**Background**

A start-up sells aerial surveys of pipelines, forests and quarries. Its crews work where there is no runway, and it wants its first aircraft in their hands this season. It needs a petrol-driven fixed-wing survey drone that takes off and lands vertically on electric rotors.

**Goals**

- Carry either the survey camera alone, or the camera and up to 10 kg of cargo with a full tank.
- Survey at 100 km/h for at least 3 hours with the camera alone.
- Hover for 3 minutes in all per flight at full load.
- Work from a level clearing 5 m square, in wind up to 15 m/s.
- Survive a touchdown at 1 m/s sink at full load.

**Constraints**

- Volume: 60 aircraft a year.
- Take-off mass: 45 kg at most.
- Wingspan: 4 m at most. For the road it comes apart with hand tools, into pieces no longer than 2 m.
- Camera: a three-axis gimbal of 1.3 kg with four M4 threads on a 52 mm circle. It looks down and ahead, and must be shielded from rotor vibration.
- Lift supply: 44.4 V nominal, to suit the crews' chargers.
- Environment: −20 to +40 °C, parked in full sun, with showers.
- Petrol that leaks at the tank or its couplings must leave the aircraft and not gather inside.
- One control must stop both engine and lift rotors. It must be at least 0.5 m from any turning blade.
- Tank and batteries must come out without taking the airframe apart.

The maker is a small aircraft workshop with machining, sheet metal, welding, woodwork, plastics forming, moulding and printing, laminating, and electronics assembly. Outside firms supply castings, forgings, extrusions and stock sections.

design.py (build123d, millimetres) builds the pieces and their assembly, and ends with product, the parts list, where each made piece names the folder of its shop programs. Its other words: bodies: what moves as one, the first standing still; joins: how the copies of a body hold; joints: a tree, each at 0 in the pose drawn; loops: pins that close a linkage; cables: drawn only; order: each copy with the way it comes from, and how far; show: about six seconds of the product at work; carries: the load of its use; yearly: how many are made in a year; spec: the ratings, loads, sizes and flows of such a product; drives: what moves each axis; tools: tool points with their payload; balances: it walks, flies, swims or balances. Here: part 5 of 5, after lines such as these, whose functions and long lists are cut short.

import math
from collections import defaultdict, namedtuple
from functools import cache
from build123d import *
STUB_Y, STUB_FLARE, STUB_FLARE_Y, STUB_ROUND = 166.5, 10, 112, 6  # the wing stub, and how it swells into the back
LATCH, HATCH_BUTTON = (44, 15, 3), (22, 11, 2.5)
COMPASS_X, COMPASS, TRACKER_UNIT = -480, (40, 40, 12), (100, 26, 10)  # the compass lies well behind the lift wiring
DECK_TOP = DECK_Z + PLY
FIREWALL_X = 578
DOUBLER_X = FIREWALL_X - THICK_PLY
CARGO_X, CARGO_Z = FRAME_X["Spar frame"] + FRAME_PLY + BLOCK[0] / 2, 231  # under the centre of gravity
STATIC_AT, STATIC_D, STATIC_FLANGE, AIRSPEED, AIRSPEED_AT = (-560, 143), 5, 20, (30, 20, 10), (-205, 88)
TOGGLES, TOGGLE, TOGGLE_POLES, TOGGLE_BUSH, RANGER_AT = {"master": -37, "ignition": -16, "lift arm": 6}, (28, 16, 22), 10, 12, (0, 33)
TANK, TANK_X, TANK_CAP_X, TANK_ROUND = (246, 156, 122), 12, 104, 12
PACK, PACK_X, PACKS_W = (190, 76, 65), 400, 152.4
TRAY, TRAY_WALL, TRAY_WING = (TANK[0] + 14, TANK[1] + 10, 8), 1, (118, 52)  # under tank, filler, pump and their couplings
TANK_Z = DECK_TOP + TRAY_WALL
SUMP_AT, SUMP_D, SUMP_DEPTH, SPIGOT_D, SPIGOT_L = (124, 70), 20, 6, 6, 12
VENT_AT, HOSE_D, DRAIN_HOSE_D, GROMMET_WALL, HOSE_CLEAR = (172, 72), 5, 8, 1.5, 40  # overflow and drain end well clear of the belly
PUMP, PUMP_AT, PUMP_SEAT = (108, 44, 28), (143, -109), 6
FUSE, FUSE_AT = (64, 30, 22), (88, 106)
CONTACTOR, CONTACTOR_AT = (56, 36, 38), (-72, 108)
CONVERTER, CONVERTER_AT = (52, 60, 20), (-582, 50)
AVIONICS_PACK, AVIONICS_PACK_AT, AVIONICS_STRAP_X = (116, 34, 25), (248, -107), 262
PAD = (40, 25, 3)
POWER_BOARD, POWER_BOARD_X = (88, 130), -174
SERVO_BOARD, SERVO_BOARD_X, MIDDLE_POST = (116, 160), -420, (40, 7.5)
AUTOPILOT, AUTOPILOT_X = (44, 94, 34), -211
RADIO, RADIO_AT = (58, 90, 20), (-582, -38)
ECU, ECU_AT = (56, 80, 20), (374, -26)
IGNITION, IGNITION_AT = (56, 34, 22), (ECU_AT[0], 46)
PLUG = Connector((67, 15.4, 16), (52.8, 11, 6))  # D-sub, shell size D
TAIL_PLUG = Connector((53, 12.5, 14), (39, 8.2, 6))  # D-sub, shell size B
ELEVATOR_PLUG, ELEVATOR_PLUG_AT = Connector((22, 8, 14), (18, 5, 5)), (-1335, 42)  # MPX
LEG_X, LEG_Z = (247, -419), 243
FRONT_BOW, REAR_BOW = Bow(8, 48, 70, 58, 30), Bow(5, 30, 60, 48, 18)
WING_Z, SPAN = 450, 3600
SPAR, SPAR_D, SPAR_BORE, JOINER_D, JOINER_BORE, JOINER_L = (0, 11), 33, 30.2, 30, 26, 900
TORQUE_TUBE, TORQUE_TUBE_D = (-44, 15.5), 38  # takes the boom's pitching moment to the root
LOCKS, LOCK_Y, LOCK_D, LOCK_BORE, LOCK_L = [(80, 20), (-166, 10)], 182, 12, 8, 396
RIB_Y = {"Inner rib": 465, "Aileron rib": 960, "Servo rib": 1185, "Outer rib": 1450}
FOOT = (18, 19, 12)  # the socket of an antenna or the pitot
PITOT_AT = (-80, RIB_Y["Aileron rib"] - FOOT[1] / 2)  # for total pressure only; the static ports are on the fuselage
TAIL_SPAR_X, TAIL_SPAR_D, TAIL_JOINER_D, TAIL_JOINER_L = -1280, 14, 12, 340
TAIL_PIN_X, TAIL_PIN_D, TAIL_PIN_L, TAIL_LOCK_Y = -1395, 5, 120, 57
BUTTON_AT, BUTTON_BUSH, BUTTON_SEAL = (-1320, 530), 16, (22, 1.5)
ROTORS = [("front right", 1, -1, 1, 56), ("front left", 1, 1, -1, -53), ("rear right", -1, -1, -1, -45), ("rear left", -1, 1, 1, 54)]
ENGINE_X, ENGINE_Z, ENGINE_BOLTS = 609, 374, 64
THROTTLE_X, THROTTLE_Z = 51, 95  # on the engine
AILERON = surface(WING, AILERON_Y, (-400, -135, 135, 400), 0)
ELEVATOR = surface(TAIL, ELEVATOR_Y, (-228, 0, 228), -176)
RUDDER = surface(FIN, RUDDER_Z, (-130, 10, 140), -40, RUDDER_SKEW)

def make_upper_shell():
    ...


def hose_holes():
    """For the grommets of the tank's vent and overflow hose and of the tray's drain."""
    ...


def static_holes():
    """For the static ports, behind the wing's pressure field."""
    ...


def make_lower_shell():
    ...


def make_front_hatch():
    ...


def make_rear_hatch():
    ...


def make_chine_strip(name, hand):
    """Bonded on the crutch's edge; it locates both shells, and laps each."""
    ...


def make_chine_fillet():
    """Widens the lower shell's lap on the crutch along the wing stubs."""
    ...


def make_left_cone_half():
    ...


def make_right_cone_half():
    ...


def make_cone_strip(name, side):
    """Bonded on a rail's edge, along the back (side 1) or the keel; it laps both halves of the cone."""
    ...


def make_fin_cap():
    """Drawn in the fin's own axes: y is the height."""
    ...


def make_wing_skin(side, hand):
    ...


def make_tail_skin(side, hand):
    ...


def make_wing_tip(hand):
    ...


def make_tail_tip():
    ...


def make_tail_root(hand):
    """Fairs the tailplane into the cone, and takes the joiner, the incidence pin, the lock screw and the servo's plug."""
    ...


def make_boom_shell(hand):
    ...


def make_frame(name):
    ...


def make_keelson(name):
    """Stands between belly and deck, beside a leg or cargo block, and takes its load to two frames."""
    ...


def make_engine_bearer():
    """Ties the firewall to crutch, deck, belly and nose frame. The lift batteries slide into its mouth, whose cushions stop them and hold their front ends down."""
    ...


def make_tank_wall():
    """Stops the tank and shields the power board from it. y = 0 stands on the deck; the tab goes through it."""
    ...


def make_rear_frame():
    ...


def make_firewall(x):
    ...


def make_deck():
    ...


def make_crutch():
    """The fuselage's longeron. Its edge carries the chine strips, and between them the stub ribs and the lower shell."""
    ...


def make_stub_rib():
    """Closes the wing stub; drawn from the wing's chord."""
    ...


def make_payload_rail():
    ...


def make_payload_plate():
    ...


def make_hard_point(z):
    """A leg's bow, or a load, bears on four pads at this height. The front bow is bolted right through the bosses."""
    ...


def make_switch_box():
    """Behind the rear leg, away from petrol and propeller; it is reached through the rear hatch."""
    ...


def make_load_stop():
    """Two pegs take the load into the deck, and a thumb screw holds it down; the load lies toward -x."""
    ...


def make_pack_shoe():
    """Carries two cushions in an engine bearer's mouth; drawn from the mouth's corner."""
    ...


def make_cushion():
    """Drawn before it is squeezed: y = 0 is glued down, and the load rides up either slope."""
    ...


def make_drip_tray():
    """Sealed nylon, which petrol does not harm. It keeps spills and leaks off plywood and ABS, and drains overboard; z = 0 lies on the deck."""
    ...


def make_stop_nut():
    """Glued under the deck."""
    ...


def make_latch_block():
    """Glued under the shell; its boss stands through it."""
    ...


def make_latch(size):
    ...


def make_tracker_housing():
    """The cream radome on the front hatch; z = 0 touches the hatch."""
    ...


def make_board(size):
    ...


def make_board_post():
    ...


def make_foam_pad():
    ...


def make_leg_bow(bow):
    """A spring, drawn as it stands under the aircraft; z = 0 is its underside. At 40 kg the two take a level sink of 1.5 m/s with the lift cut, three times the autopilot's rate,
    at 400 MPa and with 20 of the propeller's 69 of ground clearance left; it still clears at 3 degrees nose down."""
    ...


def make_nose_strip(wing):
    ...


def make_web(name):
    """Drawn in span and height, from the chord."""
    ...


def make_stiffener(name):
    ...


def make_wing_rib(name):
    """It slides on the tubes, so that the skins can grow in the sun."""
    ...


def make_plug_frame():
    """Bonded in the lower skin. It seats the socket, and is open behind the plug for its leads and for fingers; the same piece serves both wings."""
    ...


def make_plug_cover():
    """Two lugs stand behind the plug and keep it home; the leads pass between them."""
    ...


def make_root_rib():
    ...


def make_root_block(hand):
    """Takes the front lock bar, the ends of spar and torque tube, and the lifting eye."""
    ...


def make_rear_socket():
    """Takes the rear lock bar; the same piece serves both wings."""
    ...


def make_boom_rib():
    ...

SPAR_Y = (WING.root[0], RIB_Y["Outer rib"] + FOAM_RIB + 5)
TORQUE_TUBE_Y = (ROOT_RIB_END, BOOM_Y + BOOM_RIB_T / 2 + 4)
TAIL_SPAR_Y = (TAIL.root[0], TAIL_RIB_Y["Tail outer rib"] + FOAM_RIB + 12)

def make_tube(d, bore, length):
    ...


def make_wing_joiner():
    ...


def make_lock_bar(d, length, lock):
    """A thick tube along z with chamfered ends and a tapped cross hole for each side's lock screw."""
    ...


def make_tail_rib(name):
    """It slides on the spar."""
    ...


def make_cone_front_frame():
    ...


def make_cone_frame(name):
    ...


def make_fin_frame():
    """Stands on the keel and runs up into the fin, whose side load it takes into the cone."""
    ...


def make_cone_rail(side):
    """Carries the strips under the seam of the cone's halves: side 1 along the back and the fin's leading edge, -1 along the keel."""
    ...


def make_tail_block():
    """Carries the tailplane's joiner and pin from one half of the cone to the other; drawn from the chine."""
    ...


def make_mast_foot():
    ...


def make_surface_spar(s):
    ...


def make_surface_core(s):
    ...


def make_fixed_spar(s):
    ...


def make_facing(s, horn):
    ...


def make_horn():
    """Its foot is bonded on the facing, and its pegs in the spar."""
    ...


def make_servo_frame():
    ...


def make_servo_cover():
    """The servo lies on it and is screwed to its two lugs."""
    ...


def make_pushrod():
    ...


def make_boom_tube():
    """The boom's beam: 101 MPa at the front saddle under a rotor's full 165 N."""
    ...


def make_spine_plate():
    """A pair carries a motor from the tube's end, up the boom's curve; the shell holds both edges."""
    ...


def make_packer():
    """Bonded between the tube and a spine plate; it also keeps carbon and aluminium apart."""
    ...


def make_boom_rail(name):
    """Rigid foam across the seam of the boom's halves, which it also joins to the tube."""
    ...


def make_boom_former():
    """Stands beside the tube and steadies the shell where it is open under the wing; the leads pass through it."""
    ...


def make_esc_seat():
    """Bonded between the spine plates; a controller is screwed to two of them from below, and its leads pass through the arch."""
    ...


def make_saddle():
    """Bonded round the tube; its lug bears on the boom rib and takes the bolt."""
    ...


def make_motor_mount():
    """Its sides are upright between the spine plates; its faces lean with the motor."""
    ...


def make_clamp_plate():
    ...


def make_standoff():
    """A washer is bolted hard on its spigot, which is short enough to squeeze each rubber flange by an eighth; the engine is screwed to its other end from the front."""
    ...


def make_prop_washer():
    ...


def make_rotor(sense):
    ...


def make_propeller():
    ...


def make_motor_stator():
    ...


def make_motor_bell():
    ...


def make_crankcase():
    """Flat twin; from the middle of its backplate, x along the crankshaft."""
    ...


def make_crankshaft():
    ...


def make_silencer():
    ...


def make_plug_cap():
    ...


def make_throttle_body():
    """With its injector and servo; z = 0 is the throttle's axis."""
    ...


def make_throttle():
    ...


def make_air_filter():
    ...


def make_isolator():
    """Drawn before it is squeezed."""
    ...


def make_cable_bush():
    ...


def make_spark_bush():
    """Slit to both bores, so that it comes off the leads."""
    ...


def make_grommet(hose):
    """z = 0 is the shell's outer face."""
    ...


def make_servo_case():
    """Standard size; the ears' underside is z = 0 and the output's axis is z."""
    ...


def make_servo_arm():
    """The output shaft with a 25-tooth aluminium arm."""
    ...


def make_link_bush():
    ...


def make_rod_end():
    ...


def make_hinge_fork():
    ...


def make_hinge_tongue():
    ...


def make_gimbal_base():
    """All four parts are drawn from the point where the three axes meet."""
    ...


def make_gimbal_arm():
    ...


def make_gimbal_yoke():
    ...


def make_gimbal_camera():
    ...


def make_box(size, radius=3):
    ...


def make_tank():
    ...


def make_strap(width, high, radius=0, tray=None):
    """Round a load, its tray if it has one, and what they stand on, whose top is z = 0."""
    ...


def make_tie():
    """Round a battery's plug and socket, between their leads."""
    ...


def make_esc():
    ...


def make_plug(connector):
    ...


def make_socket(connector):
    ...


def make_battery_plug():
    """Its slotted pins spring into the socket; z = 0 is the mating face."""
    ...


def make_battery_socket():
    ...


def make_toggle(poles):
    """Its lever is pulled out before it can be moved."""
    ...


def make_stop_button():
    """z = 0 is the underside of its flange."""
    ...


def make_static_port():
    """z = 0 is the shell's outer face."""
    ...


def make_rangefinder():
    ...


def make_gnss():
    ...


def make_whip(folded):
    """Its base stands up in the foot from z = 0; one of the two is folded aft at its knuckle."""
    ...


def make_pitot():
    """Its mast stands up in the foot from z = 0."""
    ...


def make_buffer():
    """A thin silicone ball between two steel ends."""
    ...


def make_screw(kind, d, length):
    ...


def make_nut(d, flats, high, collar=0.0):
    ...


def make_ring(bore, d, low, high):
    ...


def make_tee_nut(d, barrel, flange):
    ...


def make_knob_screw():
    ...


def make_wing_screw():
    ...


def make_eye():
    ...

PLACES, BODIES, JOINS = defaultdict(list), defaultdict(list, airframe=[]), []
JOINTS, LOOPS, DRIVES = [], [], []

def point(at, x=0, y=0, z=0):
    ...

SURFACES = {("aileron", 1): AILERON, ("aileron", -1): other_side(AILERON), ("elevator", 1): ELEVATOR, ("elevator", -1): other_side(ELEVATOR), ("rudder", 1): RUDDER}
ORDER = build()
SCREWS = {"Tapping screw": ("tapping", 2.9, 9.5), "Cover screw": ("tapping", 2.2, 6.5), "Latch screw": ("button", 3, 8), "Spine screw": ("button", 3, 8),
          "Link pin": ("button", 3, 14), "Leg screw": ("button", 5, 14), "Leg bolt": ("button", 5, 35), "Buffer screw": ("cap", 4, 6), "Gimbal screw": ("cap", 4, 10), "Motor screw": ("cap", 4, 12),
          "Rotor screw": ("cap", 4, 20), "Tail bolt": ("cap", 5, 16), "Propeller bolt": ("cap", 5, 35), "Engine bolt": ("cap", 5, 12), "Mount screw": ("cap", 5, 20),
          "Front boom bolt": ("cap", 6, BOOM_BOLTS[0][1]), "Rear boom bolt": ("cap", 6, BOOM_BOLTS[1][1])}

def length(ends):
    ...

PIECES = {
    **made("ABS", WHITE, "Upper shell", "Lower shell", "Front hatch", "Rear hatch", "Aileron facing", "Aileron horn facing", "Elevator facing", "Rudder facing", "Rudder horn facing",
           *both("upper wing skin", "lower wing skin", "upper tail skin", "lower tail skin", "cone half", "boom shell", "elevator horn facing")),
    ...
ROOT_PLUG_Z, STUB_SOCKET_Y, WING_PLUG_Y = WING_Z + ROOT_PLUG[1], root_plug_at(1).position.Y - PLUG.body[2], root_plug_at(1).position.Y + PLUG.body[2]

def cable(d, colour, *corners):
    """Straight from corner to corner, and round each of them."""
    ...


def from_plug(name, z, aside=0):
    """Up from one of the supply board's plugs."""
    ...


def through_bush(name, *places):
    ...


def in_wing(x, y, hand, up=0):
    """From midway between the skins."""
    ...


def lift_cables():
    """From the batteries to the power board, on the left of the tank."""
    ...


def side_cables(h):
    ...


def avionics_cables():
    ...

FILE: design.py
def engine_cables():
    """Nothing lies in the way of tank and batteries, between the deck's edges."""
    pump = lambda x, y, z: [(PUMP_AT[0] + x, PUMP_AT[1] + y, level) for level in (z, DECK_TOP + PUMP_SEAT + PUMP[2])]
    overboard = lambda plane: [point(plane.location, z=z) for z in (-24, HOSE_CLEAR)]
    (vent, _), (drain, _), cap = *hose_holes(), TANK_Z + TANK[2] + 7
    (x, y), ecu, right = ECU_AT, ECU_AT[0] + ECU[0] / 2, ECU_AT[1] - ECU[1] / 2
    return [
        cable(4, "grey", *from_plug("engine", 412), (-290, -97, 412), (330, -97, 412), (x + 16, -96, 412), (x + 16, -96, 448), (x + 16, right, 448)),
        cable(3, "grey", (x + 23, right, 442), (x + 23, -88, 442), (x + 23, -88, 402), (330, -92, 402), *pump(30, 10, 402)),
        cable(3, "grey", (x + 20, y + ECU[1] / 2, 444), (x + 20, IGNITION_AT[1] - IGNITION[1] / 2, 444)),
        cable(4, "red", (ecu, -12, 446), (528, -12, 446), (552, 0, 440), *through_bush("loom", 552, 600), (610, -26, 457), (ENGINE_X + THROTTLE_X - 28, -26, 457)),
        cable(3, "grey", (ENGINE_X + 112, -3, ENGINE_Z - 27), (ENGINE_X + 112, -3, 333), *through_bush("Hall sensor", 690, 536), (536, -24, 442), (ecu + 30, -30, 444), (ecu, -30, 444)),
        cable(HOSE_D, "yellow", (TANK_CAP_X, 16, cap), (TANK_CAP_X, 50, cap), (152, 84, cap), (152, 84, 380), (152, 93, 330), (156, 93, 296), *overboard(vent)),
        cable(DRAIN_HOSE_D, "yellow", *[(*SUMP_AT, DECK_TOP - SUMP_DEPTH - SPIGOT_L - u) for u in (0, 10)], *overboard(drain)),
        cable(HOSE_D, "yellow", (TANK_CAP_X, -16, cap), (TANK_CAP_X, -84, cap), (TANK_CAP_X, -84, 396), *pump(-36, 6, 370)),
        cable(HOSE_D, "black", *pump(44, 6, 368)[::-1], (256, -100, 368), (276, -97, 296), (326, -72, 288), (386, -26, 287), (500, -24, 290), *through_bush("fuel", 548, 698),
              (704, 36, 362), (702, 28, 436), (ENGINE_X + THROTTLE_X + 14, 10, 440))]


def air_hoses():
    sensor = lambda way: (AIRSPEED_AT[0] + way * AIRSPEED[0] / 2, AIRSPEED_AT[1], 440)
    left, right = ([point(plane.location, z=z) for z in (-10, -28)] for plane, _ in static_holes())
    tee = (-520, 112, 418)
    return [
        cable(3, "white", *left, tee, (-320, 121, 418), (-280, 121, 440), (-250, AIRSPEED_AT[1], 440), sensor(-1)),
        cable(3, "white", *right, (-574, -90, 412), (-574, 90, 412), tee),
        cable(3, "white", (-80, STUB_SOCKET_Y, ROOT_PLUG_Z), (-80, AIRSPEED_AT[1], ROOT_PLUG_Z), (-140, AIRSPEED_AT[1], 440), sensor(1)),
        cable(3, "white", (-80, WING_PLUG_Y, ROOT_PLUG_Z), (-80, 220, ROOT_PLUG_Z), in_wing(-82, RIB_Y["Inner rib"], 1), (-82, 630, 470), (-82, 770, 470), (*PITOT_AT, 470), (*PITOT_AT, WING_Z + FOOT[2] / 2))]


CABLES = lift_cables() + side_cables(1) + side_cables(-1) + avionics_cables() + engine_cables() + air_hoses()

if __name__ == "__main__":
    assembly = Compound(children=[
        *[at * make_upper_shell() for at in PLACES["Upper shell"]],  # Upper shell
        *[at * make_lower_shell() for at in PLACES["Lower shell"]],  # Lower shell
        *[at * make_front_hatch() for at in PLACES["Front hatch"]],  # Front hatch
        *[at * make_rear_hatch() for at in PLACES["Rear hatch"]],  # Rear hatch
        *[at * make_frame("Nose frame") for at in PLACES["Nose frame"]],  # Nose frame
        *[at * make_frame("Front leg frame") for at in PLACES["Front leg frame"]],  # Front leg frame
        *[at * make_frame("Spar frame") for at in PLACES["Spar frame"]],  # Spar frame
        *[at * make_frame("Bay frame") for at in PLACES["Bay frame"]],  # Bay frame
        *[at * make_frame("Rear leg frame") for at in PLACES["Rear leg frame"]],  # Rear leg frame
        *[at * make_rear_frame() for at in PLACES["Rear frame"]],  # Rear frame
        *[at * make_deck() for at in PLACES["Deck"]],  # Deck
        *[at * make_crutch() for at in PLACES["Crutch"]],  # Crutch
        *[at * make_chine_strip("front chine strip", 1) for at in PLACES["Left front chine strip"]],  # Left front chine strip
        *[at * make_chine_strip("rear chine strip", 1) for at in PLACES["Left rear chine strip"]],  # Left rear chine strip
        *[at * make_chine_strip("front chine strip", -1) for at in PLACES["Right front chine strip"]],  # Right front chine strip
        *[at * make_chine_strip("rear chine strip", -1) for at in PLACES["Right rear chine strip"]],  # Right rear chine strip
        *[at * make_chine_fillet() for at in PLACES["Chine fillet"]],  # Chine fillet
        *[at * make_stub_rib() for at in PLACES["Stub rib"]],  # Stub rib
        *[at * make_payload_rail() for at in PLACES["Payload rail"]],  # Payload rail
        *[at * make_payload_plate() for at in PLACES["Payload plate"]],  # Payload plate
        *[at * make_hard_point(LEG_Z) for at in PLACES["Leg block"]],  # Leg block
        *[at * make_hard_point(CARGO_Z) for at in PLACES["Cargo block"]],  # Cargo block
        *[at * make_switch_box() for at in PLACES["Switch box"]],  # Switch box
        *[at * make_latch_block() for at in PLACES["Latch block"]],  # Latch block
        *[at * make_latch(LATCH) for at in PLACES["Latch"]],  # Latch
        *[at * make_latch(HATCH_BUTTON) for at in PLACES["Hatch button"]],  # Hatch button
        *[at * make_load_stop() for at in PLACES["Load stop"]],  # Load stop
        *[at * make_stop_nut() for at in PLACES["Stop nut"]],  # Stop nut
        *[at * make_tank_wall() for at in PLACES["Tank wall"]],  # Tank wall
        *[at * make_drip_tray() for at in PLACES["Drip tray"]],  # Drip tray
        *[at * make_pack_shoe() for at in PLACES["Pack shoe"]],  # Pack shoe
        *[at * make_cushion() for at in PLACES["Cushion"]],  # Cushion
        *[at * make_engine_bearer() for at in PLACES["Engine bearer"]],  # Engine bearer
        *[at * make_tracker_housing() for at in PLACES["Tracker housing"]],  # Tracker housing
        *[at * make_board_post() for at in PLACES["Board post"]],  # Board post
        *[at * make_foam_pad() for at in PLACES["Foam pad"]],  # Foam pad
        *[at * make_leg_bow(FRONT_BOW) for at in PLACES["Leg bow"]],  # Leg bow
        *[at * make_leg_bow(REAR_BOW) for at in PLACES["Rear leg bow"]],  # Rear leg bow
        *[at * make_standoff() for at in PLACES["Standoff"]],  # Standoff
        *[at * make_firewall(FIREWALL_X) for at in PLACES["Firewall"]],  # Firewall
        *[at * make_firewall(DOUBLER_X) for at in PLACES["Firewall doubler"]],  # Firewall doubler
        *[at * make_board(POWER_BOARD) for at in PLACES["Power board"]],  # Power board
        *[at * make_board(SERVO_BOARD) for at in PLACES["Supply board"]],  # Supply board
        *[at * make_wing_joiner() for at in PLACES["Wing joiner"]],  # Wing joiner
        *[at * make_lock_bar(LOCK_D, LOCK_L, LOCK_Y) for at in PLACES["Lock bar"]],  # Lock bar
        *[at * make_lock_bar(TAIL_JOINER_D, TAIL_JOINER_L, TAIL_LOCK_Y) for at in PLACES["Tail joiner"]],  # Tail joiner
        *[at * make_wing_skin(1, 1) for at in PLACES["Left upper wing skin"]],  # Left upper wing skin
        *[at * make_tail_skin(1, 1) for at in PLACES["Left upper tail skin"]],  # Left upper tail skin
        *[at * make_wing_skin(-1, 1) for at in PLACES["Left lower wing skin"]],  # Left lower wing skin
        *[at * make_tail_skin(-1, 1) for at in PLACES["Left lower tail skin"]],  # Left lower tail skin
        *[at * make_wing_tip(1) for at in PLACES["Left wing tip"]],  # Left wing tip
        *[at * make_root_block(1) for at in PLACES["Left root block"]],  # Left root block
        *[at * make_tail_root(1) for at in PLACES["Left tail root"]],  # Left tail root
        *[at * make_left_cone_half() for at in PLACES["Left cone half"]],  # Left cone half
        *[at * make_boom_shell(1) for at in PLACES["Left boom shell"]],  # Left boom shell
        *[at * make_surface_spar(SURFACES["elevator", 1]) for at in PLACES["Left elevator spar"]],  # Left elevator spar
        *[at * make_facing(SURFACES["elevator", 1], True) for at in PLACES["Left elevator horn facing"]],  # Left elevator horn facing
        *[at * make_wing_skin(1, -1) for at in PLACES["Right upper wing skin"]],  # Right upper wing skin
        *[at * make_tail_skin(1, -1) for at in PLACES["Right upper tail skin"]],  # Right upper tail skin
        *[at * make_wing_skin(-1, -1) for at in PLACES["Right lower wing skin"]],  # Right lower wing skin
        *[at * make_tail_skin(-1, -1) for at in PLACES["Right lower tail skin"]],  # Right lower tail skin
        *[at * make_wing_tip(-1) for at in PLACES["Right wing tip"]],  # Right wing tip
        *[at * make_root_block(-1) for at in PLACES["Right root block"]],  # Right root block
        *[at * make_tail_root(-1) for at in PLACES["Right tail root"]],  # Right tail root
        *[at * make_right_cone_half() for at in PLACES["Right cone half"]],  # Right cone half
        *[at * make_boom_shell(-1) for at in PLACES["Right boom shell"]],  # Right boom shell
        *[at * make_surface_spar(SURFACES["elevator", -1]) for at in PLACES["Right elevator spar"]],  # Right elevator spar
        *[at * make_facing(SURFACES["elevator", -1], True) for at in PLACES["Right elevator horn facing"]],  # Right elevator horn facing
        *[at * make_wing_rib("Inner rib") for at in PLACES["Inner rib"]],  # Inner rib
        *[at * make_wing_rib("Aileron rib") for at in PLACES["Aileron rib"]],  # Aileron rib
        *[at * make_wing_rib("Servo rib") for at in PLACES["Servo rib"]],  # Servo rib
        *[at * make_wing_rib("Outer rib") for at in PLACES["Outer rib"]],  # Outer rib
        *[at * make_web("Nose web") for at in PLACES["Nose web"]],  # Nose web
        *[at * make_web("Front web") for at in PLACES["Front web"]],  # Front web
        *[at * make_web("Trailing web") for at in PLACES["Trailing web"]],  # Trailing web
        *[at * make_web("Inner web A") for at in PLACES["Inner web A"]],  # Inner web A
        *[at * make_web("Inner web B") for at in PLACES["Inner web B"]],  # Inner web B
        *[at * make_web("Inner web C") for at in PLACES["Inner web C"]],  # Inner web C
        *[at * make_web("Inner web D") for at in PLACES["Inner web D"]],  # Inner web D
        *[at * make_web("Inner web E") for at in PLACES["Inner web E"]],  # Inner web E
        *[at * make_web("Inner web F") for at in PLACES["Inner web F"]],  # Inner web F
        *[at * make_web("Outer web A") for at in PLACES["Outer web A"]],  # Outer web A
        *[at * make_web("Outer web B") for at in PLACES["Outer web B"]],  # Outer web B
        *[at * make_web("Outer web C") for at in PLACES["Outer web C"]],  # Outer web C
        *[at * make_web("Outer web D") for at in PLACES["Outer web D"]],  # Outer web D
        *[at * make_web("Outer web E") for at in PLACES["Outer web E"]],  # Outer web E
        *[at * make_web("Outer web F") for at in PLACES["Outer web F"]],  # Outer web F
        *[at * make_web("Tail front web") for at in PLACES["Tail front web"]],  # Tail front web
        *[at * make_web("Tail rear web") for at in PLACES["Tail rear web"]],  # Tail rear web
        *[at * make_stiffener("Inner stiffener") for at in PLACES["Inner stiffener"]],  # Inner stiffener
        *[at * make_stiffener("Outer stiffener") for at in PLACES["Outer stiffener"]],  # Outer stiffener
        *[at * make_plug_frame() for at in PLACES["Plug frame"]],  # Plug frame
        *[at * make_plug_cover() for at in PLACES["Plug cover"]],  # Plug cover
        *[at * make_nose_strip(True) for at in PLACES["Wing nose strip"]],  # Wing nose strip
        *[at * make_nose_strip(False) for at in PLACES["Tail nose strip"]],  # Tail nose strip
        *[at * make_tail_rib("Tail inner rib") for at in PLACES["Tail inner rib"]],  # Tail inner rib
        *[at * make_tail_rib("Tail outer rib") for at in PLACES["Tail outer rib"]],  # Tail outer rib
        *[at * make_cone_frame("Cone middle frame") for at in PLACES["Cone middle frame"]],  # Cone middle frame
        *[at * make_cone_frame("Cone aft frame") for at in PLACES["Cone aft frame"]],  # Cone aft frame
        *[at * make_cone_rail(1) for at in PLACES["Cone back rail"]],  # Cone back rail
        *[at * make_cone_rail(-1) for at in PLACES["Cone keel rail"]],  # Cone keel rail
        *[at * make_cone_strip("front", 1) for at in PLACES["Front ridge strip"]],  # Front ridge strip
        *[at * make_cone_strip("middle", 1) for at in PLACES["Middle ridge strip"]],  # Middle ridge strip
        *[at * make_cone_strip("rear", 1) for at in PLACES["Rear ridge strip"]],  # Rear ridge strip
        *[at * make_cone_strip("front", -1) for at in PLACES["Front keel strip"]],  # Front keel strip
        *[at * make_cone_strip("middle", -1) for at in PLACES["Middle keel strip"]],  # Middle keel strip
        *[at * make_cone_strip("rear", -1) for at in PLACES["Rear keel strip"]],  # Rear keel strip
        *[at * make_root_rib() for at in PLACES["Root rib"]],  # Root rib
        *[at * make_boom_rib() for at in PLACES["Boom rib"]],  # Boom rib
        *[at * make_cone_front_frame() for at in PLACES["Cone front frame"]],  # Cone front frame
        *[at * make_tail_block() for at in PLACES["Tail block"]],  # Tail block
        *[at * make_tail_tip() for at in PLACES["Tail tip"]],  # Tail tip
        *[at * make_fin_cap() for at in PLACES["Fin cap"]],  # Fin cap
        *[at * make_mast_foot() for at in PLACES["Mast foot"]],  # Mast foot
        *[at * make_horn() for at in PLACES["Horn"]],  # Horn
        *[at * make_servo_frame() for at in PLACES["Servo frame"]],  # Servo frame
        *[at * make_servo_cover() for at in PLACES["Servo cover"]],  # Servo cover
        *[at * make_pushrod() for at in PLACES["Pushrod"]],  # Pushrod
        *[at * make_boom_tube() for at in PLACES["Boom tube"]],  # Boom tube
        *[at * make_spine_plate() for at in PLACES["Spine plate"]],  # Spine plate
        *[at * make_packer() for at in PLACES["Packer"]],  # Packer
        *[at * make_boom_former() for at in PLACES["Boom former"]],  # Boom former
        *[at * make_boom_rail("Boom keel rail") for at in PLACES["Boom keel rail"]],  # Boom keel rail
        *[at * make_boom_rail("Boom front rail") for at in PLACES["Boom front rail"]],  # Boom front rail
        *[at * make_boom_rail("Boom rear rail") for at in PLACES["Boom rear rail"]],  # Boom rear rail
        *[at * make_esc_seat() for at in PLACES["Controller seat"]],  # Controller seat
        *[at * make_saddle() for at in PLACES["Saddle"]],  # Saddle
        *[at * make_motor_mount() for at in PLACES["Motor mount"]],  # Motor mount
        *[at * make_clamp_plate() for at in PLACES["Clamp plate"]],  # Clamp plate
        *[at * make_rear_socket() for at in PLACES["Rear socket"]],  # Rear socket
        *[at * make_prop_washer() for at in PLACES["Propeller washer"]],  # Propeller washer
        *[at * make_surface_spar(AILERON) for at in PLACES["Aileron spar"]],  # Aileron spar
        *[at * make_facing(AILERON, True) for at in PLACES["Aileron horn facing"]],  # Aileron horn facing
        *[at * make_surface_core(AILERON) for at in PLACES["Aileron core"]],  # Aileron core
        *[at * make_facing(AILERON, False) for at in PLACES["Aileron facing"]],  # Aileron facing
        *[at * make_fixed_spar(AILERON) for at in PLACES["Aileron post"]],  # Aileron post
        *[at * make_surface_core(ELEVATOR) for at in PLACES["Elevator core"]],  # Elevator core
        *[at * make_facing(ELEVATOR, False) for at in PLACES["Elevator facing"]],  # Elevator facing
        *[at * make_fixed_spar(ELEVATOR) for at in PLACES["Elevator post"]],  # Elevator post
        *[at * make_surface_spar(RUDDER) for at in PLACES["Rudder spar"]],  # Rudder spar
        *[at * make_facing(RUDDER, True) for at in PLACES["Rudder horn facing"]],  # Rudder horn facing
        *[at * make_surface_core(RUDDER) for at in PLACES["Rudder core"]],  # Rudder core
        *[at * make_facing(RUDDER, False) for at in PLACES["Rudder facing"]],  # Rudder facing
        *[at * make_fixed_spar(RUDDER) for at in PLACES["Fin post"]],  # Fin post
        *[at * make_fin_frame() for at in PLACES["Fin frame"]],  # Fin frame
        *[at * make_keelson("Front keelson") for at in PLACES["Front keelson"]],  # Front keelson
        *[at * make_keelson("Middle keelson") for at in PLACES["Middle keelson"]],  # Middle keelson
        *[at * make_keelson("Rear keelson") for at in PLACES["Rear keelson"]],  # Rear keelson
        *[at * make_tube(SPAR_D, SPAR_BORE, 2 * STUB_Y) for at in PLACES["Spar sleeve"]],  # Spar sleeve
        *[at * make_tube(SPAR_D, SPAR_BORE, length(SPAR_Y)) for at in PLACES["Wing spar"]],  # Wing spar
        *[at * make_tube(TORQUE_TUBE_D, TORQUE_TUBE_D - 2, length(TORQUE_TUBE_Y)) for at in PLACES["Torque tube"]],  # Torque tube
        *[at * make_tube(TAIL_SPAR_D, TAIL_JOINER_D + 0.2, length(TAIL_SPAR_Y)) for at in PLACES["Tail spar"]],  # Tail spar
        *[at * make_tube(TAIL_PIN_D, 0, TAIL_PIN_L) for at in PLACES["Tail pin"]],  # Tail pin
        *[at * make_rotor(1) for at in PLACES["Anticlockwise rotor"]],  # Anticlockwise rotor
        *[at * make_rotor(-1) for at in PLACES["Clockwise rotor"]],  # Clockwise rotor
        *[at * make_propeller() for at in PLACES["Propeller"]],  # Propeller
        *[at * make_motor_stator() for at in PLACES["Motor stator"]],  # Motor stator

        *[at * make_motor_bell() for at in PLACES["Motor bell"]],  # Motor bell
        *[at * make_crankcase() for at in PLACES["Crankcase"]],  # Crankcase
        *[at * make_crankshaft() for at in PLACES["Crankshaft"]],  # Crankshaft
        *[at * make_silencer() for at in PLACES["Silencer"]],  # Silencer
        *[at * make_plug_cap() for at in PLACES["Plug cap"]],  # Plug cap
        *[at * make_throttle_body() for at in PLACES["Throttle body"]],  # Throttle body
        *[at * make_throttle() for at in PLACES["Throttle"]],  # Throttle
        *[at * make_air_filter() for at in PLACES["Air filter"]],  # Air filter
        *[at * make_isolator() for at in PLACES["Isolator"]],  # Isolator
        *[at * make_cable_bush() for at in PLACES["Cable bush"]],  # Cable bush
        *[at * make_grommet(HOSE_D) for at in PLACES["Grommet"]],  # Grommet
        *[at * make_grommet(DRAIN_HOSE_D) for at in PLACES["Drain grommet"]],  # Drain grommet
        *[at * make_spark_bush() for at in PLACES["Spark bush"]],  # Spark bush
        *[at * make_servo_case() for at in PLACES["Servo case"]],  # Servo case
        *[at * make_servo_arm() for at in PLACES["Servo arm"]],  # Servo arm
        *[at * make_link_bush() for at in PLACES["Link bush"]],  # Link bush
        *[at * make_hinge_fork() for at in PLACES["Hinge fork"]],  # Hinge fork
        *[at * make_hinge_tongue() for at in PLACES["Hinge tongue"]],  # Hinge tongue
        *[at * make_gimbal_base() for at in PLACES["Gimbal base"]],  # Gimbal base
        *[at * make_gimbal_arm() for at in PLACES["Gimbal arm"]],  # Gimbal arm
        *[at * make_gimbal_yoke() for at in PLACES["Gimbal yoke"]],  # Gimbal yoke
        *[at * make_gimbal_camera() for at in PLACES["Gimbal camera"]],  # Gimbal camera
        *[at * make_plug(PLUG) for at in PLACES["Plug"]],  # Plug
        *[at * make_plug(TAIL_PLUG) for at in PLACES["Tail plug"]],  # Tail plug
        *[at * make_plug(ELEVATOR_PLUG) for at in PLACES["Elevator plug"]],  # Elevator plug
        *[at * make_battery_plug() for at in PLACES["Battery plug"]],  # Battery plug
        *[at * make_socket(PLUG) for at in PLACES["Socket"]],  # Socket
        *[at * make_socket(TAIL_PLUG) for at in PLACES["Tail socket"]],  # Tail socket
        *[at * make_socket(ELEVATOR_PLUG) for at in PLACES["Elevator socket"]],  # Elevator socket
        *[at * make_battery_socket() for at in PLACES["Battery socket"]],  # Battery socket
        *[at * make_tie() for at in PLACES["Plug tie"]],  # Plug tie
        *[at * make_rangefinder() for at in PLACES["Rangefinder"]],  # Rangefinder
        *[at * make_pitot() for at in PLACES["Pitot"]],  # Pitot
        *[at * make_static_port() for at in PLACES["Static port"]],  # Static port
        *[at * make_box(AIRSPEED) for at in PLACES["Airspeed sensor"]],  # Airspeed sensor
        *[at * make_tee_nut(5, 6.5, 17) for at in PLACES["Tee nut"]],  # Tee nut
        *[at * make_rod_end() for at in PLACES["Link end"]],  # Link end
        *[at * make_esc() for at in PLACES["Speed controller"]],  # Speed controller
        *[at * make_toggle(1) for at in PLACES["Toggle switch"]],  # Toggle switch
        *[at * make_toggle(1) for at in PLACES["Arm switch"]],  # Arm switch
        *[at * make_toggle(2) for at in PLACES["Master switch"]],  # Master switch
        *[at * make_stop_button() for at in PLACES["Stop button"]],  # Stop button
        *[at * make_ring(BUTTON_BUSH, BUTTON_SEAL[0], 0, BUTTON_SEAL[1]) for at in PLACES["Button seal"]],  # Button seal
        *[at * make_nut(BUTTON_BUSH, 19, 3) for at in PLACES["Button nut"]],  # Button nut
        *[at * make_gnss() for at in PLACES["Satellite antenna"]],  # Satellite antenna
        *[at * make_whip(False) for at in PLACES["Radio antenna"]],  # Radio antenna
        *[at * make_whip(True) for at in PLACES["Video antenna"]],  # Video antenna
        *[at * make_buffer() for at in PLACES["Payload buffer"]],  # Payload buffer
        *[at * make_tank() for at in PLACES["Fuel tank"]],  # Fuel tank
        *[at * make_box(PUMP) for at in PLACES["Fuel pump"]],  # Fuel pump
        *[at * make_box(AVIONICS_PACK) for at in PLACES["Avionics battery"]],  # Avionics battery
        *[at * make_box(PACK) for at in PLACES["Lift battery"]],  # Lift battery
        *[at * make_box(AUTOPILOT) for at in PLACES["Autopilot"]],  # Autopilot
        *[at * make_box(RADIO) for at in PLACES["Radio"]],  # Radio
        *[at * make_box(ECU) for at in PLACES["Engine controller"]],  # Engine controller
        *[at * make_box(FUSE) for at in PLACES["Lift fuse"]],  # Lift fuse
        *[at * make_box(CONTACTOR) for at in PLACES["Contactor"]],  # Contactor
        *[at * make_box(CONVERTER) for at in PLACES["Converter"]],  # Converter
        *[at * make_box(IGNITION) for at in PLACES["Ignition box"]],  # Ignition box
        *[at * make_box(COMPASS) for at in PLACES["Compass"]],  # Compass
        *[at * make_box(TRACKER_UNIT) for at in PLACES["Tracker"]],  # Tracker
        *[at * make_strap(TANK[1], TANK[2] + TRAY_WALL, TANK_ROUND, TRAY) for at in PLACES["Tank strap"]],  # Tank strap
        *[at * make_strap(PACKS_W, PACK[2]) for at in PLACES["Battery strap"]],  # Battery strap
        *[at * make_strap(*PUMP[1:]) for at in PLACES["Brick strap"]],  # Brick strap
        *[at * make_strap(ECU[1], ECU[2] + PAD[2]) for at in PLACES["Controller strap"]],  # Controller strap
        *[at * make_strap(*AVIONICS_PACK[1:]) for at in PLACES["Box strap"]],  # Box strap
        *[at * make_knob_screw() for at in PLACES["Wing lock screw"]],  # Wing lock screw
        *[at * make_knob_screw() for at in PLACES["Stop screw"]],  # Stop screw
        *[at * make_wing_screw() for at in PLACES["Tail lock screw"]],  # Tail lock screw
        *[at * make_eye() for at in PLACES["Lifting eye"]],  # Lifting eye
        *[at * make_ring(5, 6, -9, 0) for at in PLACES["Leg insert"]],  # Leg insert
        *[at * make_ring(4, 5, -8, 0) for at in PLACES["Eye insert"]],  # Eye insert
        *[at * make_ring(4, 5, -8, 0) for at in PLACES["Stop insert"]],  # Stop insert
        *[at * make_ring(3, 4, -4, 0) for at in PLACES["Latch insert"]],  # Latch insert
        *[at * make_ring(5.3, 15, 0, 1) for at in PLACES["Tail washer"]],  # Tail washer
        *[at * make_ring(5.3, 20, 0, 1.2) for at in PLACES["Engine washer"]],  # Engine washer
        *[at * make_ring(5.3, 10, 0, 1) for at in PLACES["Leg washer"]],  # Leg washer
        *[at * make_nut(TOGGLE_BUSH, 14, 2.4) for at in PLACES["Switch nut"]],  # Switch nut
        *[at * make_nut(3, 5.5, 2.4) for at in PLACES["Rod nut"]],  # Rod nut
        *[at * make_nut(3, 5.5, 2.4, 1.6) for at in PLACES["Pin nut"]],  # Pin nut
        *[at * make_nut(5, 8, 4.7, 1.5) for at in PLACES["Leg nut"]],  # Leg nut
        *[at * make_tee_nut(4, 5.5, 15) for at in PLACES["Buffer nut"]],  # Buffer nut
        *[at * make_screw(*SCREWS["Tapping screw"]) for at in PLACES["Tapping screw"]],  # Tapping screw
        *[at * make_screw(*SCREWS["Cover screw"]) for at in PLACES["Cover screw"]],  # Cover screw
        *[at * make_screw(*SCREWS["Latch screw"]) for at in PLACES["Latch screw"]],  # Latch screw
        *[at * make_screw(*SCREWS["Spine screw"]) for at in PLACES["Spine screw"]],  # Spine screw
        *[at * make_screw(*SCREWS["Link pin"]) for at in PLACES["Link pin"]],  # Link pin
        *[at * make_screw(*SCREWS["Leg screw"]) for at in PLACES["Leg screw"]],  # Leg screw
        *[at * make_screw(*SCREWS["Leg bolt"]) for at in PLACES["Leg bolt"]],  # Leg bolt
        *[at * make_screw(*SCREWS["Buffer screw"]) for at in PLACES["Buffer screw"]],  # Buffer screw
        *[at * make_screw(*SCREWS["Gimbal screw"]) for at in PLACES["Gimbal screw"]],  # Gimbal screw
        *[at * make_screw(*SCREWS["Motor screw"]) for at in PLACES["Motor screw"]],  # Motor screw
        *[at * make_screw(*SCREWS["Rotor screw"]) for at in PLACES["Rotor screw"]],  # Rotor screw
        *[at * make_screw(*SCREWS["Tail bolt"]) for at in PLACES["Tail bolt"]],  # Tail bolt
        *[at * make_screw(*SCREWS["Propeller bolt"]) for at in PLACES["Propeller bolt"]],  # Propeller bolt
        *[at * make_screw(*SCREWS["Engine bolt"]) for at in PLACES["Engine bolt"]],  # Engine bolt
        *[at * make_screw(*SCREWS["Mount screw"]) for at in PLACES["Mount screw"]],  # Mount screw
        *[at * make_screw(*SCREWS["Front boom bolt"]) for at in PLACES["Front boom bolt"]],  # Front boom bolt
        *[at * make_screw(*SCREWS["Rear boom bolt"]) for at in PLACES["Rear boom bolt"]],  # Rear boom bolt
    ])

SPIN = {name + " rotor": 1440 for name, *_ in ROTORS}
product = {
    "name": "VTOL survey aircraft",
    "yearly": 60,
    "pieces": PIECES,
    "bodies": dict(BODIES),
    # "press": the brass inserts are melted in and the tee nuts hold by their prongs
    # Outboard of the root, the skins of wings and tailplanes are bonded only to foam and nylon, with elastic adhesive. Their ribs slide on the tubes, so they grow toward the tips unstressed
    # Machine screws without a locknut or nylon patch take threadlocker, which is not listed
    "joins": JOINS,
    "joints": JOINTS,
    "loops": LOOPS,
    "drives": DRIVES,
    # The load hangs under the centre of gravity. ABS and plywood are heavier than laminate, so lift system, legs and wing are built for 40 kg at take-off: 26.3 dry, a full tank and 10 of load.
    "tools": [{"on": "Cargo block-1", "at": [CARGO_X, 0, CARGO_Z], "payload_kg": 10}],
    "carries": [{"on": ["Cargo block-1"], "newtons": 100}],
    "balances": True,
    # Lift rail: two 6S batteries, each on a 250 A anti-spark plug, in series through the 250 A fuse and the contactor: 44.4 V; at 40 kg 142 A in hover, 198 A in a climb and 306 A for seconds.
    #   Plus and minus lie together all the way: 4 AWG to the power board, 8 AWG through root and boom connectors (three 55 A contacts a pole), 10 AWG to each of four 80 A speed controllers;
    #   three 12 AWG phases to each motor. Each wing's signal return is fast to the supply board's ground.
    # Stop: the contactor latches, so no broken lead or open contact can drop it in flight. The arm switch sets and trips it. The stop button on the fin trips it too, and stops the engine.
    #   Its coils are fed at 12 V through a 3 A fuse; the leads of the button's first contacts share the rudder servo's plug and sleeve as far as the tail cone.
    #   The button's second contacts have a sleeve of their own, through the tail plug to the autopilot, which then stops the speed controllers and the engine.
    # Avionics rail: 12 V 20 A from the converter, on the power board's 10 A tap behind the contactor; the 3S battery, through a 20 A fuse, is the reserve. Each passes one pole of the master switch,
    #   which in its off position also trips the contactor: nothing is then live beyond the batteries' own leads. The aircraft starts only from the reserve, whose voltage the autopilot reads.
    #   The supply board changes over between them. It takes 16 A at most, and every branch below has its own fuse.
    # Servo rails: one 7.4 V 5 A regulator, 4 A fuse and 10 A plug for each of the five servos (3 A stalled), through root, tail and tailplane connectors, with the autopilot's pulses.
    # Logic rail: 5 V 3 A, 2 A fuse, to the autopilot, whose inputs take compass, satellite receiver, tracker, rangefinder, airspeed, fuel level, both batteries' voltages and the stop button's second contacts.
    # Radio and gimbal: 12 V, a 2 A fuse each. Serial leads join the autopilot to the radio (commands, telemetry, engine kill) and to the gimbal (pointing);
    #   an Ethernet lead takes the video from the gimbal to the radio, and two coaxial leads run to the antennas.
    # Engine rail: 12 V, 3 A fuse, through the ignition switch and the autopilot's kill transistor to the engine controller, which drives pump, injector,
    #   throttle servo and ignition and reads the Hall sensor.
    # Fuel: tank, pump, and a hose under the deck to the throttle body; the tank's overflow and the drip tray's drain end clear of the belly.
    #   The plywood round them is sealed with fuel-proof varnish. The engine is started with a hand-held starter.
    # Air: the pitot's hose passes the left root connector to the airspeed sensor, whose other side takes the two static ports.
    # A sleeve of several leads is one cable; the plugs on boards and units, and the clips that hold the cables, are left out
    "cables": CABLES,
    # Stub ribs, sleeve and lock bars cure with both wings pushed on, and the tail block with both tailplanes, so that they line up
    "order": ORDER,
    "show": [
        {"move": {"left aileron": 22, "right aileron": -28, "left elevator": 25, "right elevator": 25, "rudder": 25}, "seconds": 0.7},
        {"move": {"left aileron": -28, "right aileron": 22, "left elevator": -25, "right elevator": -25, "rudder": -25}, "seconds": 0.9},
        {"move": {"left aileron": 0, "right aileron": 0, "left elevator": 0, "right elevator": 0, "rudder": 0, **SPIN, "throttle": 15, "propeller": 360}, "seconds": 1.6, "steady": True},
        {"move": {**{name: 2 * angle for name, angle in SPIN.items()}, "throttle": 80, "propeller": 2160, "left elevator": 10, "right elevator": 10, "camera tilt": 45}, "seconds": 1.6, "steady": True},
        {"move": {"propeller": 4320, "left elevator": 0, "right elevator": 0, "camera pan": 360, "camera roll": 25, "camera tilt": 90}, "seconds": 1.8, "steady": True},
    ],
    "spec": {"size": [None, SPAN, None], "grams": 22900, "volts": 44.4},
}
